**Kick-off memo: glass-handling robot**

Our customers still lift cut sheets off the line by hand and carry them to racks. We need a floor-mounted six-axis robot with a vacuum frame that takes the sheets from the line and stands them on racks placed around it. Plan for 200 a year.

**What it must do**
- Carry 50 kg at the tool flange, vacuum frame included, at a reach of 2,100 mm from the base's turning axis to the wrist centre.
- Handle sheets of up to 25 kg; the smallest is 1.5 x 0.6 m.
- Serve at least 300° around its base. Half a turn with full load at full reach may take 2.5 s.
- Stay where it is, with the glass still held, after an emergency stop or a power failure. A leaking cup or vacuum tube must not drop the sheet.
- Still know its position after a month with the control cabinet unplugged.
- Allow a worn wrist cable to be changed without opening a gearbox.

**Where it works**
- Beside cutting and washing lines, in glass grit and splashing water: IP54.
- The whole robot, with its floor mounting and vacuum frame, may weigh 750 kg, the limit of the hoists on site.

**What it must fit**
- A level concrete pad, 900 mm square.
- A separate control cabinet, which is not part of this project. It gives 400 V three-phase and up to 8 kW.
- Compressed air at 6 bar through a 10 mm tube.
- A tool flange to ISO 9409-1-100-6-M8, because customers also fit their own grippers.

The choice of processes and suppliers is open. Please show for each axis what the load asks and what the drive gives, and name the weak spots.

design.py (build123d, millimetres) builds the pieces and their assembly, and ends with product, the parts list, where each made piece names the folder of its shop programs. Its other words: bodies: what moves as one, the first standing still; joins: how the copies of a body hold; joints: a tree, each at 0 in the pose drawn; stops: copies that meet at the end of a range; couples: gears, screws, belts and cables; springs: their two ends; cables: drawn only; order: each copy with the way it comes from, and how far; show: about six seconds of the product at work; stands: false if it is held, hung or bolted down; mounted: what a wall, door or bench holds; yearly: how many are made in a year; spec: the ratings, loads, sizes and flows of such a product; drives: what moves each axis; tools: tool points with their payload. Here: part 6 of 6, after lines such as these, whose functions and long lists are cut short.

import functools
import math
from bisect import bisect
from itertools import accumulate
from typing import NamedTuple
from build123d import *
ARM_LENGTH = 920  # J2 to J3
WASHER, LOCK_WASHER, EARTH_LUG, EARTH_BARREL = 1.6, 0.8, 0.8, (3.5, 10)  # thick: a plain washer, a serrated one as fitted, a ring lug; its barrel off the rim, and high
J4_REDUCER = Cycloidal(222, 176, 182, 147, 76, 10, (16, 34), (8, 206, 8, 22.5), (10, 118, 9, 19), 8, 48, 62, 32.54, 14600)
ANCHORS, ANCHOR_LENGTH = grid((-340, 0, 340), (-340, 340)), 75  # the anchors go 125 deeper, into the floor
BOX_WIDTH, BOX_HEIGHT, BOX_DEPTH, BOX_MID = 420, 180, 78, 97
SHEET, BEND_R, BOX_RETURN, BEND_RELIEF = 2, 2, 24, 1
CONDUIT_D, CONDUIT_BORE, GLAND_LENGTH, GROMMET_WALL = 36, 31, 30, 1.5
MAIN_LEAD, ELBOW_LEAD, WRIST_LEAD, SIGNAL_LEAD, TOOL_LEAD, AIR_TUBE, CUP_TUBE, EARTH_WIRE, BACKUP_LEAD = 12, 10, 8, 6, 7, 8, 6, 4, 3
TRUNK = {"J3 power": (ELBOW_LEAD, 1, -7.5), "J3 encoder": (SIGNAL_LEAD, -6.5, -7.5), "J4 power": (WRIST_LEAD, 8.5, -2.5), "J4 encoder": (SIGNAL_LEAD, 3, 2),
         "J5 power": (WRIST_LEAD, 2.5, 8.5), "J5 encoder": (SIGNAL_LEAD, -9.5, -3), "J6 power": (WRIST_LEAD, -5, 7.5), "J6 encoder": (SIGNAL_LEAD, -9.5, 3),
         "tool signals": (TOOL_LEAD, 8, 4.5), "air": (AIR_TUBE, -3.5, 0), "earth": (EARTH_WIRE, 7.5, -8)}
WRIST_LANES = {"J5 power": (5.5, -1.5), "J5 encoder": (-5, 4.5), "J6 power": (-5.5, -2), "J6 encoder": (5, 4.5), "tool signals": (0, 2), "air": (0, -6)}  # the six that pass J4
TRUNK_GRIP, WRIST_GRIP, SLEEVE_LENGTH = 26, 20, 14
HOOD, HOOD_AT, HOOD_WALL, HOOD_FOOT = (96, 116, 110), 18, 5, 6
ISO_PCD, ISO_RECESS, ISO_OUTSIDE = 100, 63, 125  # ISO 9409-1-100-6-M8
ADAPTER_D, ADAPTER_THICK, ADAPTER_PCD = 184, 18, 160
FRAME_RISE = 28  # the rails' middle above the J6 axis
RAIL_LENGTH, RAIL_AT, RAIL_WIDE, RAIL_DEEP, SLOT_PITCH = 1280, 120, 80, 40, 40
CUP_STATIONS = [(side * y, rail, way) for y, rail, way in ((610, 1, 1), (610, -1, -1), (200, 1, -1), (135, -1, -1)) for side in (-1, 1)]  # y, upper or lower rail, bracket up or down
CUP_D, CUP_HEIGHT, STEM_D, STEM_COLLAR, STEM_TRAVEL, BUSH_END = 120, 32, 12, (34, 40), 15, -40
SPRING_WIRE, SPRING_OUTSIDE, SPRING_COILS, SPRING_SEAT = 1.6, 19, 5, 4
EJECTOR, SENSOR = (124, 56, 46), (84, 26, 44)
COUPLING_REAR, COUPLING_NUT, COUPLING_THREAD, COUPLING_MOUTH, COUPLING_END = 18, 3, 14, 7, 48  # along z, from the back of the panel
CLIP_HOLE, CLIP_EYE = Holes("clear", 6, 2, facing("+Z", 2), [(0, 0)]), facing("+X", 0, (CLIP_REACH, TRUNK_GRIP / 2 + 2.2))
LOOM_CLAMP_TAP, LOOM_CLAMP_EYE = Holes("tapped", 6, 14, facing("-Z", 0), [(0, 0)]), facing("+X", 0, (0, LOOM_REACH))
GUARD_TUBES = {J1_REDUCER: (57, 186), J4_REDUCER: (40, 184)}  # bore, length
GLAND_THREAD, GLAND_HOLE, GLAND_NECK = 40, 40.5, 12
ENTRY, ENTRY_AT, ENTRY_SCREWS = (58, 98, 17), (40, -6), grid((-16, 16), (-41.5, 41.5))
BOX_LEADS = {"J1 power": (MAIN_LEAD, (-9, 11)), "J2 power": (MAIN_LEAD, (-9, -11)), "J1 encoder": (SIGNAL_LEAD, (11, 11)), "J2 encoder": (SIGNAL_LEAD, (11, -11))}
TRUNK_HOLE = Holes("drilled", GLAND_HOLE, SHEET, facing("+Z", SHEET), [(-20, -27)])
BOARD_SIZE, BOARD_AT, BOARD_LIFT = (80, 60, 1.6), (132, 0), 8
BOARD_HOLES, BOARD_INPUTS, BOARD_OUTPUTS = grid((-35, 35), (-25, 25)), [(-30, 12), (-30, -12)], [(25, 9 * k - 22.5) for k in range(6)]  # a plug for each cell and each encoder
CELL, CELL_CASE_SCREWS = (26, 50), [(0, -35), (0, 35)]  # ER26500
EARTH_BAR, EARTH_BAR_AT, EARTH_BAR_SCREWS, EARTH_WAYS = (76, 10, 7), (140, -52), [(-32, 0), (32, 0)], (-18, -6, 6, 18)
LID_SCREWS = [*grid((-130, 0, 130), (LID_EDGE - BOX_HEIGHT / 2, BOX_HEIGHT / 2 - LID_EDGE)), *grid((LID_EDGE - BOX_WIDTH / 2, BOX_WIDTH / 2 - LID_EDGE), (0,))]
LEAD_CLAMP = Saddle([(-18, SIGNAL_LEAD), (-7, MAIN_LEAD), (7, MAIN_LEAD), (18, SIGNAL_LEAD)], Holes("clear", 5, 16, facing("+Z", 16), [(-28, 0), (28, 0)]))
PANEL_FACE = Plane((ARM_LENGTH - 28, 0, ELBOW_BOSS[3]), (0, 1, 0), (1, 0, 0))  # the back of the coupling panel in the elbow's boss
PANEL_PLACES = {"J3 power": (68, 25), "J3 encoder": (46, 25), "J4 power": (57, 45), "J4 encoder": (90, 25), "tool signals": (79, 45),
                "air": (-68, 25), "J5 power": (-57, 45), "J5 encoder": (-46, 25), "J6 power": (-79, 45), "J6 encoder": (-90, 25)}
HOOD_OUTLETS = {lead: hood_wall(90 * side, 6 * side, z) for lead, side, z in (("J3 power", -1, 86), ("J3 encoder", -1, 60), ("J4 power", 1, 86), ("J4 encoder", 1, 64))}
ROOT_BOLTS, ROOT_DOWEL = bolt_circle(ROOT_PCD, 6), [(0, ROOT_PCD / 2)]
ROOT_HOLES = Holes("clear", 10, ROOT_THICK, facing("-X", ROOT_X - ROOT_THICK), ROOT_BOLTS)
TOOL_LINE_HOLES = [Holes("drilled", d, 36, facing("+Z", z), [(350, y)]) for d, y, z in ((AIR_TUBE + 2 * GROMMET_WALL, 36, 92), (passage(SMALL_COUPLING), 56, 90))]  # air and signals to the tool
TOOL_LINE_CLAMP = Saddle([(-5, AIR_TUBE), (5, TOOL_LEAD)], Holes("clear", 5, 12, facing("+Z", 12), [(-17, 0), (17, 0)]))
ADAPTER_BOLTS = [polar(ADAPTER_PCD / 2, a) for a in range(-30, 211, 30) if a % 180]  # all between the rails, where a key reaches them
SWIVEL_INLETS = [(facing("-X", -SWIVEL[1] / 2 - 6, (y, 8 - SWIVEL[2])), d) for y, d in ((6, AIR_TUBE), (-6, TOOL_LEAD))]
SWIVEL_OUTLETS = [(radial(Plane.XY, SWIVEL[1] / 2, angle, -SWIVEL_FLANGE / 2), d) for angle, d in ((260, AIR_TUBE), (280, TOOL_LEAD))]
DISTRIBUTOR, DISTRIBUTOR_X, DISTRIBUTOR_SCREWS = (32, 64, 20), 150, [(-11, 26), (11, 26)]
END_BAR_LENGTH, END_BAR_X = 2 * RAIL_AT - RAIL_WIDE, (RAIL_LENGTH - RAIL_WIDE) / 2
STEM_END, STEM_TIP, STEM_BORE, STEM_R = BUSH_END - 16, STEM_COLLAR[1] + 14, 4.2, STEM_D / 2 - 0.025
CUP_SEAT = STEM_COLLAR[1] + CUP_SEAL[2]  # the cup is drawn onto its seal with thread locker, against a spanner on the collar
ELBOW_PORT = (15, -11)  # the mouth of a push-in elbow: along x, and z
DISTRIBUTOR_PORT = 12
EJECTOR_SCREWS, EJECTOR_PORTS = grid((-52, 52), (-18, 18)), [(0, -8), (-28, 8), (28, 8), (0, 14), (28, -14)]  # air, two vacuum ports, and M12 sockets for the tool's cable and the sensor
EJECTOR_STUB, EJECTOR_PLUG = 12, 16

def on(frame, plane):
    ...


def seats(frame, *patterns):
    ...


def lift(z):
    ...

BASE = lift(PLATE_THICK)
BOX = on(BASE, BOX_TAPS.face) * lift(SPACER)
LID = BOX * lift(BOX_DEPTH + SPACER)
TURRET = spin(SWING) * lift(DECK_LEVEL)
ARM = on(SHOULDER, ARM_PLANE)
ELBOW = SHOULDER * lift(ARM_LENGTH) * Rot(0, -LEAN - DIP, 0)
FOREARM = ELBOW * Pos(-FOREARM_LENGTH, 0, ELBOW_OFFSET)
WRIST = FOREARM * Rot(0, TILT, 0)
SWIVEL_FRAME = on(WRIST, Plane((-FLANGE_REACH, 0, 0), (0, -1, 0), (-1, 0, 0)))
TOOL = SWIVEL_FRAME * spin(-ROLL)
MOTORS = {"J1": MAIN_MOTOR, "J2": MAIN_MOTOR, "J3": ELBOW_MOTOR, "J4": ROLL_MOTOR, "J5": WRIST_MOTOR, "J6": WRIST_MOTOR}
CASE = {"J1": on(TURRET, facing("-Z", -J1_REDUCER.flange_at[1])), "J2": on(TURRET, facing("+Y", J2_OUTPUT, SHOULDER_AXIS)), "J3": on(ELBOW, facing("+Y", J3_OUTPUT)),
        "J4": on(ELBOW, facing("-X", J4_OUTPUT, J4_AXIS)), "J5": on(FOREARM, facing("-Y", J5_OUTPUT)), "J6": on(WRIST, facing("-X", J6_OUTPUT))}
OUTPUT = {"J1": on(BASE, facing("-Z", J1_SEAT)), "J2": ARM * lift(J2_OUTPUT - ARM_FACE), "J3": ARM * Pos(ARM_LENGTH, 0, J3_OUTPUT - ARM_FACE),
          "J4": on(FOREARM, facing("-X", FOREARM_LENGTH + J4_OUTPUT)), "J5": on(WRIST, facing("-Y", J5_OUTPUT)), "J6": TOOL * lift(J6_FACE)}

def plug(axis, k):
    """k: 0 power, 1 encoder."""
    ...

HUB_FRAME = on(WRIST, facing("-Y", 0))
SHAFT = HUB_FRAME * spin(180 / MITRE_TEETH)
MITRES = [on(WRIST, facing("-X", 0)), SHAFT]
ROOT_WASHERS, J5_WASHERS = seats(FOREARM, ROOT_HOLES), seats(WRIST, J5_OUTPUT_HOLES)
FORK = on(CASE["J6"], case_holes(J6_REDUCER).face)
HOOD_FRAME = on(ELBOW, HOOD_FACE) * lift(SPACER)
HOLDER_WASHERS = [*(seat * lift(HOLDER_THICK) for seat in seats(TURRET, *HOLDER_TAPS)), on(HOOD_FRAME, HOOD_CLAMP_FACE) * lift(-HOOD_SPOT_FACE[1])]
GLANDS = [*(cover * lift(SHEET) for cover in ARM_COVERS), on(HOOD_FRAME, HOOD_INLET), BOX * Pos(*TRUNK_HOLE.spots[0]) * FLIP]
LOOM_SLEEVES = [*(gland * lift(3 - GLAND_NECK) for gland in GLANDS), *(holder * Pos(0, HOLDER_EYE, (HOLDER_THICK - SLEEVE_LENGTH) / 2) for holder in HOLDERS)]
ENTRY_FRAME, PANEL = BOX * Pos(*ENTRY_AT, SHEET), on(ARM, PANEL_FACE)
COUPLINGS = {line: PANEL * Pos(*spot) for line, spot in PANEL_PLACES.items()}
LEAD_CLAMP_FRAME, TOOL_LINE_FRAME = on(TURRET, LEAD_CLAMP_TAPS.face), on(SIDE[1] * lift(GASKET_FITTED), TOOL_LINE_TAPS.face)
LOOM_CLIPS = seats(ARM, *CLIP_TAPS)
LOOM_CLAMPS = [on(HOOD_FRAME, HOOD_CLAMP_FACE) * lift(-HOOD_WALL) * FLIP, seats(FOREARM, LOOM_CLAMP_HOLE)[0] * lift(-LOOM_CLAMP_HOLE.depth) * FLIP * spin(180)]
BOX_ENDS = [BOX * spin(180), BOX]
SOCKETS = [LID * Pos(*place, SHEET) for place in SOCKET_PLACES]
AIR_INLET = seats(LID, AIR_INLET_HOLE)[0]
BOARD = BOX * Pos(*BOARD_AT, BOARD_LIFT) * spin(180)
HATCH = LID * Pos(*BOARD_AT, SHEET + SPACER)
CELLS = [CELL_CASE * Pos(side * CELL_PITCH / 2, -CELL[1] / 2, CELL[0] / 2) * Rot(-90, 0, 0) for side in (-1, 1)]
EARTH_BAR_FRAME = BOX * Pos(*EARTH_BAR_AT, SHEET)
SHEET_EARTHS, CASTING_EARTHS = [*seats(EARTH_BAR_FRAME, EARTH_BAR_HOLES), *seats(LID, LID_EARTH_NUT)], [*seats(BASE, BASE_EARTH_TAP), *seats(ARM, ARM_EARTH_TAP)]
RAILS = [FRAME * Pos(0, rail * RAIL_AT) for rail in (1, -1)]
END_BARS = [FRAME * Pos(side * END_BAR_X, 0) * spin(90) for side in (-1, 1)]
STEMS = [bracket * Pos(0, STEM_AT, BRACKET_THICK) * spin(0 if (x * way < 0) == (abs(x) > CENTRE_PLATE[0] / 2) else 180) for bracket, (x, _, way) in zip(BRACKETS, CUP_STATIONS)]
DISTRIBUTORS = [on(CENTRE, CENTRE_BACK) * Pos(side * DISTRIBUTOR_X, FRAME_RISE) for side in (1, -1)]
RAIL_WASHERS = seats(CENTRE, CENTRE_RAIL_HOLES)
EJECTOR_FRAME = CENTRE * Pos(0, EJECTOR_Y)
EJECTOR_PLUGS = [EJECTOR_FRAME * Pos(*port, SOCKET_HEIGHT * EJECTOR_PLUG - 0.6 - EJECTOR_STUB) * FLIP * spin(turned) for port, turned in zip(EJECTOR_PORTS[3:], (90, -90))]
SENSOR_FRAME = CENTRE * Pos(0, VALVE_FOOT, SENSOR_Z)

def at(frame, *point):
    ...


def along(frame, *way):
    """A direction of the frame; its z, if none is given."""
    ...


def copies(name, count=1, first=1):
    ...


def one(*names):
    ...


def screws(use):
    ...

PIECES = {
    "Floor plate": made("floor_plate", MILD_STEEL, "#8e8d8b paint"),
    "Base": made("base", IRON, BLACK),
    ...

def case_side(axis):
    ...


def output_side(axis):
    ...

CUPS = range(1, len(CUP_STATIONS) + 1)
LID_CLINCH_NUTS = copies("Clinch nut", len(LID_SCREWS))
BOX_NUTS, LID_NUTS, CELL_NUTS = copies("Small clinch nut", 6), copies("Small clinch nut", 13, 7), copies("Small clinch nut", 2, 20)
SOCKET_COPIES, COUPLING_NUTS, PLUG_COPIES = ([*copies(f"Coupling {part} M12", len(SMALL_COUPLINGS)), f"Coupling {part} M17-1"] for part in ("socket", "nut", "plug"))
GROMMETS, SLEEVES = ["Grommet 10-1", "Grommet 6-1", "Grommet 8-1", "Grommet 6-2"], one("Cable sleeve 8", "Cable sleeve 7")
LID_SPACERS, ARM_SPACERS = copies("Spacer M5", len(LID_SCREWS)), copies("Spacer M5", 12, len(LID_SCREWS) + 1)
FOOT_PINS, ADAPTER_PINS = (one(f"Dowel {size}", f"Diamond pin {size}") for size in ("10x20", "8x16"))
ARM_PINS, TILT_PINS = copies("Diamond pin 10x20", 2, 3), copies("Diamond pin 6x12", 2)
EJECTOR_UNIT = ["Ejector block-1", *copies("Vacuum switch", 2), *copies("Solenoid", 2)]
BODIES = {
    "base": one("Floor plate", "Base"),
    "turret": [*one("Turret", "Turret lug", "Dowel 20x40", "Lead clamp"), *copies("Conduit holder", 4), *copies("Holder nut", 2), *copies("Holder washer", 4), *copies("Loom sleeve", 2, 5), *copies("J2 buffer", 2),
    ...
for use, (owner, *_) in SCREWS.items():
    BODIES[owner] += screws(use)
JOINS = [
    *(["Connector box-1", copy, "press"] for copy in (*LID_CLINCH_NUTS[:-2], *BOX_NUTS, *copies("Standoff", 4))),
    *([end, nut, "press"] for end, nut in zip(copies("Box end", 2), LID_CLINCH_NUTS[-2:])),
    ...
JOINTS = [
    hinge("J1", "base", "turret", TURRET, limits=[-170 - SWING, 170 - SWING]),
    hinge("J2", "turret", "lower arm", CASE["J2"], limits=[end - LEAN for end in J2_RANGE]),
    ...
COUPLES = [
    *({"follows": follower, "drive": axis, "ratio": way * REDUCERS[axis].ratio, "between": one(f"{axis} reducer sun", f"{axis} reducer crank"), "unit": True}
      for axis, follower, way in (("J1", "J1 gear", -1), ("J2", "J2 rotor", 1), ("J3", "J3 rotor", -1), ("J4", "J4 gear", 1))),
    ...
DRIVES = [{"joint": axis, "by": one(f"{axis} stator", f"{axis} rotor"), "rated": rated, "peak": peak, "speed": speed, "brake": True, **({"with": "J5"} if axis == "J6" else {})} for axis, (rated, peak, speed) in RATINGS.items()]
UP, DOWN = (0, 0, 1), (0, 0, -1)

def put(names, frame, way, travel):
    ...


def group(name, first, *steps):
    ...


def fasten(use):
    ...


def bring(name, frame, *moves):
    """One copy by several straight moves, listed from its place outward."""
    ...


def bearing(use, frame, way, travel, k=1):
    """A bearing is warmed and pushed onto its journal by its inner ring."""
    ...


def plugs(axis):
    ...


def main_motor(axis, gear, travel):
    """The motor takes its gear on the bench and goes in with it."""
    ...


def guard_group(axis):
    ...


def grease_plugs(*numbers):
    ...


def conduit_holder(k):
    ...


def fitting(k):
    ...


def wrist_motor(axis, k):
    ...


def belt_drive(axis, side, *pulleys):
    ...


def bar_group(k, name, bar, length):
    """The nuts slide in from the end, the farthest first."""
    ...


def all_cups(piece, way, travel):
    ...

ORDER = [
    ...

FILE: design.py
    *main_motor("J4", "pinion", 60),
    group("J4 flange", "J4 flange-1", put(["Diamond pin 8x16-3", "Port O-ring-2"], OUTPUT["J4"], DOWN, 20), put("Dowel 6x12-1", OUTPUT["J4"], UP, 20), *grease_plugs(7)),
    put("@J4 flange", OUTPUT["J4"], UP, 40),
    fasten("J4 output"),
    guard_group("J4"),
    put("@J4 guard tube", OUTPUT["J4"], UP, 200),
    fasten("J4 guard"),
    group("J6 reducer", [*case_side("J6"), *output_side("J6"), "J6 wave generator-1"], put("J6 O-ring-1", CASE["J6"], DOWN, 110),
          put("Mitre shim-1", MITRES[0], DOWN, 30), put("Gear key-1", MITRES[0], (1, 0, 0), 30), put("Mitre gear-1", MITRES[0], DOWN, 30), put("Gear set screw-1", MITRES[0], (-1, 0, 0), 15)),
    group("cross shaft", "Cross shaft-1", bearing("Shaft bearing", SHAFT, DOWN, 45), bearing("Shaft bearing", SHAFT, UP, 60, 2), put("Seal sleeve-1", SHAFT, UP, 50), put("Pulley key-1", SHAFT, (1, 0, 0), 20)),
    group("wrist hub", "Wrist hub-1", put("Hub O-ring-1", SHAFT, DOWN, 30), put("@cross shaft", SHAFT, UP, 100), put("Bore circlip-1", SHAFT, UP, 50), put("Shaft lip seal-1", SHAFT, UP, 40),
          put("Mitre shim-2", SHAFT, DOWN, 30), put("Gear key-2", SHAFT, (1, 0, 0), 20), put("Mitre gear-2", SHAFT, DOWN, 30), put("Gear set screw-2", SHAFT, (-1, 0, 0), 15)),
    group("tilt housing", "Tilt housing-1", put(TILT_PINS, OUTPUT["J5"], DOWN, 40)),
    group("forearm", "Forearm-1", bring("Loom clamp-2", FOREARM, (0, -50, 0), (450, 0, 0)), fasten("forearm clamp"), put("@tilt housing", WRIST, (-1, 0, 0), 220),
          put([*case_side("J5"), *output_side("J5"), "J5 wave generator-1"], CASE["J5"], DOWN, 70), fasten("J5 case"), put(copies("J5 washer", len(J5_WASHERS)), J5_WASHERS[0], UP, 150), fasten("J5 output"),
          put("@J6 reducer", CASE["J6"], UP, 120), put("Swivel fork-1", FORK, UP, 30), fasten("J6 case"), put("@wrist hub", HUB_FRAME, UP, 100), fasten("hub"),
          bearing("Cheek bearing", HUB_FRAME, UP, 60), put("Hub circlip-1", HUB_FRAME, UP, 40), *grease_plugs(8, 9)),
    put("@forearm", OUTPUT["J4"], UP, 40),
    *(bring(name, on(FOREARM, ROOT_HOLES.face), (0, 0, rise), (*spot, 0)) for names, rise in ((copies("Root washer", len(ROOT_WASHERS)), 10), (screws("root"), 54)) for name, spot in zip(names, ROOT_BOLTS)),
    *(group(f"box end {k}", f"Box end-{k}", put(nut, BOX, DOWN, 10)) for k, nut in enumerate(LID_CLINCH_NUTS[-2:], 1)),
    group("connector box", "Connector box-1", *(bring(name, BOX, (0, 0, -10), (0, -0.4 * y, 0), (0, 0, 30)) for name, (_, y) in zip(LID_CLINCH_NUTS[:-2], LID_SCREWS)), put([*BOX_NUTS, *copies("Standoff", 4)], BOX, DOWN, 12),
          *(put(f"@box end {k}", place, (1, 0, 0), 40) for k, place in enumerate(BOX_ENDS, 1)),
          put("Battery board-1", BOX, UP, 80), fasten("board"), put("Earth bar-1", BOX, UP, 80), put(copies("Earth washer", 2), BOX, UP, 80), fasten("box earth"), *fitting(4)),
    # The lower loom comes made up and tested on its two sockets. It is fed through the box and up J1, free ends first: the plugs of J1 and J2, then the trunk's couplings.
    # The conduits, fittings, sleeves and holders close round it, and its two clips go into the arm on it.
    put("Box gasket-1", BOX, UP, 20),
    put(copies("Spacer M6", 4), BOX, UP, 20),
    put("@connector box", BOX, UP, 30),
    fasten("box"),
    put("Cable entry-1", BOX, UP, 80),
    fasten("entry"),
    put("Large earth washer-1", BOX, UP, 90),
    put("Ring lug M5-1", BOX, UP, 90),
    fasten("base earth"),
    put("Lid gasket-1", LID, UP, 20),
    put(LID_SPACERS, LID, UP, 20),
    group("connector lid", "Connector lid-1", put(LID_NUTS[:-1], LID, DOWN, 10), put(LID_NUTS[-1], LID, UP, 10), put("Earth washer-3", LID, DOWN, 10), put("Ring lug M4-1", LID, DOWN, 10), fasten("lid earth"),
          put(one("Power socket", "Signal socket"), LID, UP, 25), fasten("sockets"), put("Air inlet-1", LID, UP, 25), put("Air inlet nut-1", LID, DOWN, 25)),
    put("@connector lid", LID, UP, 30),
    fasten("lid"),
    group("battery hatch", "Battery hatch-1", put(CELL_NUTS, HATCH, UP, 10), put(copies("Cell", 2), HATCH, DOWN, 20), put("Cell case-1", HATCH, DOWN, 35), fasten("cell case")),
    put("Hatch gasket-1", HATCH, UP, 20),
    put(copies("Spacer M4", 4, 5), HATCH, UP, 20),
    put("@battery hatch", HATCH, UP, 40),
    fasten("hatch"),
    *(bring(f"J1 {use} plug-1", plug("J1", k), (0, 0, 13), (120, 0, 0)) for k, use in enumerate(("power", "encoder"))),
    plugs("J2"),
    put("Lead clamp-1", LEAD_CLAMP_FRAME, UP, 30),
    fasten("lead clamp"),
    *conduit_holder(1),
    *conduit_holder(2),
    fasten("holder pinch"),
    put(copies("Loom clip", 2), ARM, DOWN, 140),
    fasten("loom clips"),
    put(copies("Port plug", 2), ARM, DOWN, 20),
    put("Large earth washer-2", ARM, UP, 170),
    put("Ring lug M5-2", ARM, UP, 170),
    fasten("arm earth"),
    # Each lead of the upper loom is fed from its motor or the swivel back to the elbow's boss, coupling first, and can be changed alone.
    put(SLEEVES, FOREARM, UP, 25),
    *wrist_motor("J5", 1),
    *wrist_motor("J6", 2),
    *belt_drive("J5", 1, 1, 3),
    *belt_drive("J6", -1, 2, 4),
    put("Tool line clamp-1", TOOL_LINE_FRAME, UP, 20),
    fasten("tool line clamp"),
    group("hood", "Junction hood-1", *fitting(3), *(put(name, on(HOOD_FRAME, face), UP, 10) for name, face in zip(GROMMETS, HOOD_OUTLETS.values())),
          put("Loom clamp-1", HOOD_FRAME, DOWN, 40), put("Holder washer-5", HOLDER_WASHERS[4], UP, 10), fasten("hood clamp")),
    put("Hood gasket-1", HOOD_FRAME, UP, 180),
    put(copies("Spacer M4", 4), HOOD_FRAME, UP, 20),
    put("@hood", HOOD_FRAME, UP, 180),
    fasten("hood"),
    plugs("J3"),
    plugs("J4"),
    group("coupling panel", "Coupling panel-1", put(SOCKET_COPIES, PANEL, DOWN, 20), put(COUPLING_NUTS, PANEL, UP, 20), put("Air union-1", PANEL, UP, 25), put("Air inlet nut-2", PANEL, DOWN, 25), put(PLUG_COPIES, PANEL, UP, 20)),
    put("@coupling panel", ARM, UP, 70),
    fasten("panel"),
    put(one("Shoulder gasket", "Elbow gasket"), ARM, UP, 20),
    put(ARM_SPACERS, ARM, UP, 20),
    *(group(f"{end.lower()} cover", f"{end} cover-1", *fitting(k)) for k, end in enumerate(("Shoulder", "Elbow"), 1)),
    put("@shoulder cover", ARM, UP, 30),
    put("@elbow cover", ARM, UP, 30),
    fasten("arm covers"),
    group("tool flange", "Tool flange-1", put("Diamond pin 6x12-3", TOOL, DOWN, 20)),
    put("@tool flange", TOOL, UP, 20),
    fasten("J6 output"),
    group("adapter", "Tool adapter-1", put("Diamond pin 8x16-2", TOOL, DOWN, 20), put(ADAPTER_PINS, TOOL, UP, 20),
          put(one("Swivel rotor", "Swivel stator"), TOOL, DOWN, 20), put(copies("Swivel screw", 4), TOOL, UP, 30)),
    put("@adapter", TOOL, UP, 60),
    fasten("adapter"),
    *(bar_group(k, name, bar, length) for k, (name, bar, length) in enumerate(zip([*copies("Rail", 2), *copies("End bar", 2)], [*RAILS, *END_BARS], [RAIL_LENGTH] * 2 + [END_BAR_LENGTH] * 2))),
    group("valve bracket", "Valve bracket-1", put(one("Sensor", "Sensor window"), TOOL, (0, -1, 0), 20), fasten("sensor"), put(EJECTOR_UNIT, TOOL, UP, 70), fasten("ejector"), put(copies("Tool plug", 2), TOOL, DOWN, 15)),
    group("vacuum frame", "@rail-1", put("@end bar-1", TOOL, UP, 50), put("@end bar-2", TOOL, UP, 50), put("@rail-2", TOOL, (0, -1, 0), 20),
          put(copies("Joining plate", 4), TOOL, DOWN, 20), fasten("corners"), all_cups("Cup bracket", UP, 20), fasten("brackets"), all_cups("Guide bush", UP, 50), all_cups("Bush nut", DOWN, 60),
          all_cups("Stem spring", UP, 20), all_cups("Cup stem", UP, 100), all_cups("Stem nut", DOWN, 40), all_cups("Push-in elbow", DOWN, 20), all_cups("Cup seal", UP, 20), all_cups("Cup", UP, 20)),
    group("tool", "Centre plate-1", put(copies("Distributor", 2), TOOL, DOWN, 20), fasten("distributors"), put("@valve bracket", TOOL, DOWN, 80), fasten("valve bracket"),
          put("@vacuum frame", TOOL, UP, 40), put(copies("Rail washer", len(RAIL_WASHERS)), TOOL, DOWN, 20), fasten("rails")),
    put("@tool", TOOL, UP, 40),
    put(copies("Centre screw", len(ADAPTER_BOLTS)), TOOL, UP, 35),
]


# ================================================================ cables and tubes
LEAD, TUBE, CONDUIT, EARTH = "black rubber", "#d9d9d2 plastic", "#85837e plastic", "#9bb02a plastic"
# Where each lead leaves its bulkhead socket, and the lanes up the J1 guard tube, in the order of the lead clamp
SOCKET_WAYS = {"J1 power": (-3, 8), "J2 power": (-3, -8), "J3 power": (-18, 0), "J4 power": (-31, 8), "J5 power": (-31, -8), "J6 power": (-42, 0),
               "J1 encoder": (10, 5), "J2 encoder": (10, -5), "J3 encoder": (-8, 5), "J4 encoder": (-8, -5), "J5 encoder": (-26, 5), "J6 encoder": (-26, -5), "tool signals": (-42, 0)}
SOCKET_LOOPS = (38, 22)  # radius of the service loops behind the power and the signal socket
J1_LANES, J1_CONDUIT_LANE = {"J2 encoder": (-21, 11), "J2 power": (-11.5, 18), "J1 power": (1.5, 21.5), "J1 encoder": (11.5, 21.5)}, (0, -10)


def via(owner, frame, *points):
    """Points (x, y, z, and the direction there) on one body."""
    return [[owner, at(frame, *point[:3]), along(frame, *point[3:])] for point in points]


def cable(d, finish, *legs):
    return {"d": d, "finish": finish, "through": [point for leg in legs for point in leg]}


def trunk_line(line, *legs):
    return cable(TRUNK[line][0], {"air": TUBE, "earth": EARTH}.get(line, LEAD), *legs)


def into_plug(owner, lead):
    axis, use = lead.split()
    k = ("power", "encoder").index(use)
    d = MOTORS[axis].plugs[k]
    return via(owner, plug(axis, k), (-d, 0, 0.95 * d, 1, 0, 0))


def into_port(owner, frame, face, way=-1):
    return via(owner, on(frame, face), (0, 0, 0, 0, 0, way))


def under_saddle(owner, frame, lane):
    x, d = lane
    return via(owner, frame, *((x, y, d / 2, 0, 1, 0) for y in (-8, 8)))


def from_socket(lead, beside=0):
    """Out of the socket's back and round a loop, so that the lid lifts 100 mm with everything wired."""
    k = "power" not in lead
    x, y, r = SOCKET_WAYS[lead][0] + beside, SOCKET_WAYS[lead][1], SOCKET_LOOPS[k]
    return via("base", SOCKETS[k], (x, y, -18, 0, 0, -1), (x - r, y, -18 - r, -1, 0, 0), (x - 2 * r, y + r, -18 - r, 0, 1, 0), (x - r, y + 2 * r, -18 - r, 1, 0, 0))


def from_earth_bar(way):
    return via("base", EARTH_BAR_FRAME * Pos(EARTH_WAYS[way], 0), (0, -EARTH_BAR[1] / 2, EARTH_BAR[2] / 2, 0, -1, 0), (0, -20, 19, 0, 0, 1))


def onto_lug(owner, seat, m):
    return via(owner, seat, (0, m + EARTH_BARREL[0], LOCK_WASHER + EARTH_BARREL[1], 0, 0, -1))


def up_j1(x, y):
    return [*via("base", BASE, (x, y, 185, 0, 0, 1)), *via("turret", TURRET, (x, y, 96, 0, 0, 1))]


def deck_lead(lead, *way):
    """From its socket, through the entry frame, along the tunnel, up the guard tube and under the lead clamp to J1 or J2."""
    (d, (a, b)), (x, y) = BOX_LEADS[lead], J1_LANES[lead]
    u, v, bend = ENTRY_AT[0] + a, ENTRY_AT[1] + b, 3.2 * d
    return cable(d, LEAD, from_socket(lead), via("base", ENTRY_FRAME, (a - bend, b, ENTRY[2] + bend, 1, -0.2, 0), (a, b, ENTRY[2], 0, 0, -1), (a, b, -20, 0, 0, -1)), via("base", BASE, (x + 90 - v, u, BOX_MID + v, -1, 0, 0)), up_j1(x, y),
                 under_saddle("turret", LEAD_CLAMP_FRAME, LEAD_CLAMP.lanes[list(J1_LANES).index(lead)]), via("turret", TURRET, *way), into_plug("turret", lead))


def into_trunk(line):
    _, u, v = TRUNK[line]
    return via("base", GLANDS[3], (u, -v, -GLAND_NECK, 0, 0, 1), (u, -v, GLAND_LENGTH, 0, 0, 1))


def across_box(line):
    _, u, v = TRUNK[line]
    return trunk_line(line, from_socket(line), via("base", BOX * Pos(*TRUNK_HOLE.spots[0]), (u, 32, 44 - v, -0.1, -1, 0)), into_trunk(line))


def out_of_trunk(owner, gland, line):
    _, u, v = TRUNK[line]
    return via(owner, gland, (v, u, GLAND_LENGTH, 0, 0, -1), (v, u, -GLAND_NECK, 0, 0, -1))


def through_arm(line):
    """Inside the lower arm, from the shoulder's fitting by both clips to the coupling panel."""
    _, u, v = TRUNK[line]
    return trunk_line(line, out_of_trunk("lower arm", GLANDS[0], line), via("lower arm", ARM, (70, u - 12, 112 + v, 1, -0.25, 0)), *(via("lower arm", on(clip, CLIP_EYE), (-u, -v, 0, 0, 0, 1)) for clip in LOOM_CLIPS),
                      via("lower arm", ARM, (ARM_LENGTH - 175, u + 5, 58 + v, 1, 0.2, 0)), via("lower arm", COUPLINGS[line], (0, 0, -COUPLING_REAR + SHEET * (line == "air"), 0, 0, 1)))


def service_loop(line):
    """From its coupling round the elbow's boss into the fitting, so that the cover lifts clear of the plugs."""
    (_, u, v), (x, y), centre, apex = TRUNK[line], PANEL_PLACES[line], ARM_LENGTH - PANEL_FACE.origin.X, 128
    r = abs(x - u) / 2
    return trunk_line(line, via("lower arm", PANEL, (x, y, 20 + SHEET if line == "air" else COUPLING_END, 0, 0, 1), (x, y, apex - r, 0, 0, 1), ((x + u) / 2, y, apex, -x, 0, 0), (u, 25 + v, centre + 36, 0, 0, -1)),
                      via("lower arm", GLANDS[1], (-v, u, -GLAND_NECK, 0, 0, 1), (-v, u, GLAND_LENGTH, 0, 0, 1)))


def elbow_lead(lead, frame, *way):
    """Across the hood and out by a grommet to J3 or J4."""
    return trunk_line(lead, out_of_trunk("elbow", GLANDS[2], lead), via("elbow", on(HOOD_FRAME, HOOD_OUTLETS[lead]), (0, 0, -HOOD_WALL - 2, 0, 0, 1), (0, 0, 2, 0, 0, 1)), via("elbow", frame, *way), into_plug("elbow", lead))


def wrist_line(line, *legs):
    """Through J4, which twists the loom over the 600 mm between its two clamps."""
    u, v = WRIST_LANES[line]
    hood, forearm = (via(owner, on(clamp, LOOM_CLAMP_EYE), (v, -u, -9, 0, 0, 1), (v, -u, 9, 0, 0, 1)) for owner, clamp in zip(("elbow", "forearm"), LOOM_CLAMPS))
    return trunk_line(line, out_of_trunk("elbow", GLANDS[2], line), hood, via("elbow", HOOD_FRAME, (v, u, -GUARD_TUBES[J4_REDUCER][1], 0, 0, -1)), forearm, *legs)


def wrist_lead(lead, *way):
    return wrist_line(lead, via("forearm", FOREARM, *way), into_plug("forearm", lead))


def tool_line(k, line):
    """Out of the forearm, under the clamp on the far cover, and to the swivel by a bow that J5 only bends."""
    sleeve, drop = seats(FOREARM, TOOL_LINE_HOLES[k])[0], TOOL_LINE_CLAMP.lanes[k][0]
    return wrist_line(line, via("forearm", sleeve, (0, 0, -44, 0, 0, 1), (0, 0, 2, 0, 0, 1)), via("forearm", FOREARM, (315, 85 + drop, 125 - drop, -1, 0.8, 0), (190, 156, 52 - drop, -1, 0.1, -0.7)),
                      under_saddle("forearm", TOOL_LINE_FRAME, TOOL_LINE_CLAMP.lanes[k]), via("wrist", WRIST, (-75, 200, -drop, -1, 0, 0)), into_port("wrist", SWIVEL_FRAME, SWIVEL_INLETS[k][0]))


def at_ejector(port, way):
    return via("tool", EJECTOR_FRAME, (*EJECTOR_PORTS[port], -EJECTOR_STUB, 0, 0, way))


def into_tool_plug(k):
    return via("tool", EJECTOR_PLUGS[k], (-EJECTOR_PLUG, 0, 0.95 * EJECTOR_PLUG, 1, 0, 0))


def cup_tube(k):
    """Each distributor feeds the upper outer and the lower inner cup on its own side, and the other two across the frame."""
    x, rail, _ = CUP_STATIONS[k - 1]
    side, outer = math.copysign(1, x), abs(x) > END_BAR_X
    y, z, level = FRAME_RISE + rail * DISTRIBUTOR_PORT, ADAPTER_THICK - DISTRIBUTOR[2] / 2, 5.5 + 3.5 * side
    if outer == (rail > 0):
        way = [(DISTRIBUTOR_X + DISTRIBUTOR[0] / 2, y, z, 1, 0, 0), *[(205, -25, -2, 0, -1, -0.1), (205, -110, -4, 0, -1, 0)] * (not outer)]
    else:
        way = [(DISTRIBUTOR[0] / 2 - DISTRIBUTOR_X, y, z, 1, 0, 0), (-106, y + 22 * rail, level, 0.4, rail, 0), (0, 112 * rail, level, 1, 0, 0), *[(160, FRAME_RISE - RAIL_AT, level, 1, 0, 0)] * outer]
    way += [(400, FRAME_RISE + rail * RAIL_AT, 14, 1, 0.3 * rail, 0)] * outer
    return cable(CUP_TUBE, TUBE, via("tool", TOOL, *((side * u, v, w, side * du, dv, dw) for u, v, w, du, dv, dw in way)), via(f"cup {k}", STEMS[k - 1] * lift(STEM_END), (ELBOW_PORT[0], 0, ELBOW_PORT[1], -1, 0, 0)))


CABLES = [
    deck_lead("J1 power"),
    deck_lead("J1 encoder", (42, -2, 320, 0.1, -0.1, 1)),
    deck_lead("J2 power", (-28, -22, 218, -0.25, -1, 0.35), (-135, -235, 246, -0.4, -1, 0.1)),
    deck_lead("J2 encoder", (-40, -18, 216, -0.25, -1, 0.35), (-165, -235, 250, -0.3, -1, 0.1)),
    *(across_box(line) for line in TRUNK if line in SOCKET_WAYS),
    trunk_line("air", via("base", AIR_INLET, (0, 0, -18, 0, 0, -1)), via("base", BOX, (24, -66, 38, -1, -0.5, 0), (-50, -78, 38, -1, 0, 0), (-74, -54, 38, 0, 1, 0), (-50, -28, 38, 1, 0, 0)), into_trunk("air")),
    trunk_line("earth", from_earth_bar(0), via("base", BOX, (106, -74, 35, -1, 0, 0), (20, -68, 34, -1, 0.3, 0)), into_trunk("earth")),
    cable(CONDUIT_D, CONDUIT, via("base", GLANDS[3], (0, 0, GLAND_LENGTH, 0, 0, 1), (0, 0, 205, 0, 0, 1)), up_j1(*J1_CONDUIT_LANE), via("turret", TURRET, (-43, -114, 208, -0.55, -1, 0), (-164, -185, 124, -1, 0.35, -0.85)),
          via("turret", LOOM_SLEEVES[4], (0, 0, 0, 0, 0, 1))),
    cable(TRUNK_GRIP, LEAD, *(via("turret", sleeve, (0, 0, 0, 0, 0, 1), (0, 0, SLEEVE_LENGTH, 0, 0, 1)) for sleeve in LOOM_SLEEVES[4:])),  # between the holders the trunk lies in a black braid
    cable(CONDUIT_D, CONDUIT, via("turret", LOOM_SLEEVES[5], (0, 0, SLEEVE_LENGTH, 0, 0, 1)), via("turret", TURRET, (-228, 215, 50, 0.1, 1, 0), (-184, 420, 205, 0.15, 0.25, 1)), via("lower arm", GLANDS[0], (0, 0, GLAND_LENGTH, 0, 0, -1))),
    trunk_line("earth", out_of_trunk("lower arm", GLANDS[0], "earth"), onto_lug("lower arm", CASTING_EARTHS[1], 5)),
    *(through_arm(line) for line in COUPLINGS),

    *(service_loop(line) for line in COUPLINGS),
    cable(CONDUIT_D, CONDUIT, via("lower arm", GLANDS[1], (0, 0, GLAND_LENGTH, 0, 0, 1)), via("elbow", ELBOW, (56, 319, 105, 0.6, -0.1, 1), (98, 215, 198, -0.05, -1, 0.15)), via("elbow", GLANDS[2], (0, 0, GLAND_LENGTH, 0, 0, -1))),
    elbow_lead("J3 power", ELBOW, (116, -32, 132, 0.3, -1, -0.2), (112, -150, 126, -0.2, -1, -0.1)),
    elbow_lead("J3 encoder", ELBOW, (88, -25, 140, 0.1, -1, -0.1), (90, -150, 134, 0.05, -1, -0.35), (72, -300, 66, 0.1, -1, -0.2)),
    elbow_lead("J4 power", HOOD_FRAME, (-18, 88, 78, -1, 0, -0.4), (-62, 76, 56, -1, -0.45, -0.1)),
    elbow_lead("J4 encoder", HOOD_FRAME, (-14, 82, 66, -1, 0, 0), (-52, 72, 72, -1, -0.3, 0.4)),
    wrist_lead("J5 power", (315, 78, 25, -1, 0.1, 0.6), (240, 68, 55, -1, -0.4, 0)),
    wrist_lead("J5 encoder", (315, 70, 14, -1, 0.1, 0.6), (245, 56, 53, -1, -0.5, 0.1)),
    wrist_lead("J6 power", (357, 2, 12, 0.1, -1, 0.3), (331, -44, 46, -1, 0.2, 0.65)),
    wrist_lead("J6 encoder", (348, 0, 4, 0, -1, 0.5), (318, -62, 46, -1, 0, 0.3)),
    tool_line(0, "air"),
    tool_line(1, "tool signals"),
    trunk_line("air", into_port("tool", TOOL, SWIVEL_OUTLETS[0][0], 1), via("tool", TOOL, (-10, -170, -21, 0.3, -1, 0)), at_ejector(0, 1)),
    trunk_line("tool signals", into_port("tool", TOOL, SWIVEL_OUTLETS[1][0], 1), into_tool_plug(0)),
    cable(5, LEAD, via("tool", SENSOR_FRAME, (0, -SENSOR[1] / 2, -SENSOR[2] / 2 - 12, 0, 0, -1), (14, -29, -62, 1, -0.5, -0.1), (30, -18, -54, 0, 1, 0.1)), into_tool_plug(1)),
    *(cable(AIR_TUBE, TUBE, at_ejector(port, -1), via("tool", TOOL, (side * 50, -164, -21, side * 0.8, 0.6, 0)), via("tool", block, (0, -DISTRIBUTOR[1] / 2, DISTRIBUTOR[2] / 2, 0, 1, 0)))
      for port, side, block in zip((1, 2), (-1, 1), DISTRIBUTORS)),
    *(cup_tube(k) for k in CUPS),
    cable(EARTH_WIRE, EARTH, from_earth_bar(1), via("base", BOX, (110, -78, 48, -1, 0, 0.1), (-165, -74, 50, -1, 0, 0), (-165, -40, 46, 1, 0.2, 0)), via("base", SOCKETS[0], (-51, 0, -18, 0, 0, 1))),
    cable(EARTH_WIRE, EARTH, from_earth_bar(2), via("base", BOX, (136, -58, 35, -0.6, 0.8, 0), (92, -6, 30, -0.6, 0.8, -0.1)), onto_lug("base", CASTING_EARTHS[0], 5)),
    cable(EARTH_WIRE, EARTH, from_earth_bar(3), via("base", BOX, (162, -50, 42, 0.2, 1, 0), (176, 50, 44, -0.3, 1, 0), (80, 60, 46, -1, -0.4, 0)), onto_lug("base", SHEET_EARTHS[2], 4)),
    *(cable(1.6, colour, via("base", CELLS[k], (pole, 0, CELL[1], 0, 0, 1)), via("base", BOARD, (14 - 28 * k + pole, 39, 44, 0, 0, -1), (pole, -35 - 4 * k, 26, -0.3, -1, 0), (BOARD_INPUTS[k][0], BOARD_INPUTS[k][1] + pole, BOARD_SIZE[2], 0, 0, -1)))
      for k in (0, 1) for pole, colour in ((1.25, "red plastic"), (-1.25, "black plastic"))),
    *(cable(BACKUP_LEAD, "red plastic", from_socket(f"{axis} encoder", (SIGNAL_LEAD + BACKUP_LEAD) / 2), via("base", BOARD, (x + 50, y - 40, 28, -1, 0.6, 0), (x, y, BOARD_SIZE[2], 0, 0, -1))) for axis, (x, y) in zip(MOTORS, BOARD_OUTPUTS)),
]


product = {
    "name": "Six-axis glass-handling robot, 50 kg, with an eight-cup vacuum frame",
    "yearly": 200,
    "pieces": PIECES,
    "bodies": BODIES,
    "joins": JOINS,
    "joints": JOINTS,
    "couples": COUPLES,
    "drives": DRIVES,
    "stops": [{"joint": f"cup {k}", "at": end, "between": [f"{piece}-{k}", f"Guide bush-{k}"]} for k in CUPS for end, piece in ((0, "Stem nut"), (-STEM_TRAVEL, "Cup stem"))],
    "springs": [{"copy": f"Stem spring-{k}", "from": ["tool", at(stem, 0, 0, SPRING_SEAT)], "to": [f"cup {k}", at(stem, 0, 0, STEM_COLLAR[0])]} for k, stem in zip(CUPS, STEMS)],
    "tools": [{"on": "Tool flange-1", "at": at(TOOL), "payload_kg": 50}],
    # Rails, all from the cabinet, which fuses them, through the two bulkhead sockets:
    #   400 V three-phase, one servo drive an axis: J1 and J2 17 A (42 A peak) on 4 x 2.5 mm2, J3 9 A (27 A peak) on 4 x 1.5 mm2, J4 to J6 3 A (9 A peak) on 4 x 0.75 mm2
    #   24 V 6 A for the six brakes, one drive output each, on a pair in the motor's power cable; the stop button, gate and pendant cut the drives and drop the brakes
    #   5 V 1 A for the six encoders, each on its drive's serial input, by the encoder cables
    #   3.6 V 1 mA from the two cells, through a diode each and the battery board's fuse, keeps the encoders' turn counts with the cabinet unplugged:
    #     a two-core lead from each of the board's six outputs is crimped to the backup pair of one encoder cable, behind the signal socket
    #   24 V 1 A, not cut by a stop, for the tool, on the cabinet's I/O, by its 12-core cable and the swivel's 12 rings:
    #     +24 V, 0 V, two suction valves, two blow-off valves, two vacuum switches, the distance sensor, and three spare; the sensor has a socket of its own on the ejector
    #   air at 6 bar from the inlet, through the trunk and the swivel, to the ejector; two vacuum circuits of four cups each, crossed, so that either alone holds the pane level
    #   earth: 4 mm2 from the power socket to the bar in the box, and from a terminal of its own to lid, base and lower arm; turret, elbow and forearm take it from their motors' bare flanges
    # Every motor has a power cable and an encoder cable of its own from the bulkhead sockets to its plugs; those of J3 to J6 and the tool's lines part at the elbow's panel.
    # They are gripped on both sides of each joint. Inside a conduit, whose two shells close round them, the trunk's lines are not drawn
    "cables": CABLES,
    "order": ORDER,
    "show": [
        {"move": {"J1": -70, "J2": -50, "J3": 20, "J5": -68.5}, "seconds": 1.2},
        {"move": {"J2": -58, "J3": 22, "J5": -62.5, **{f"cup {k}": -8 for k in CUPS}}, "seconds": 0.5},
        {"move": {"J2": -25, "J3": 25, "J5": -40, **{f"cup {k}": 0 for k in CUPS}}, "seconds": 0.7},
        {"move": {"J1": 105, "J2": -35, "J3": 15, "J4": 35, "J5": 5, "J6": 55}, "seconds": 1.8},
        {"move": {"J2": -48, "J3": 28, "J4": 0, "J5": 5, "J6": 90}, "seconds": 0.6},
        {"move": {"J1": 0, "J2": 0, "J3": 0, "J5": 0, "J6": 0}, "seconds": 1.3},
    ],
    "stands": False,
    "mounted": ["Floor plate-1", *copies("Anchor stud", len(ANCHORS))],
    "spec": {"grams": 656000, "volts": 400, "watts": 8000, "ip": 54, "mates": [["Tool flange-1", f"PCD {ISO_PCD}"]],
             "flows": [{"of": "air", "bar": 0.8, "in": at(STEMS[0], 0, 0, CUP_SEAT + CUP_HEIGHT - 10), "out": at(STEMS[0], ELBOW_PORT[0] - 2, 0, STEM_END + ELBOW_PORT[1]), "bore": 2.4}],
             "loads": [{"on": "Tool flange-1", "newtons": 490, "way": [0, 0, -1], "at": at(TOOL)}]},
}
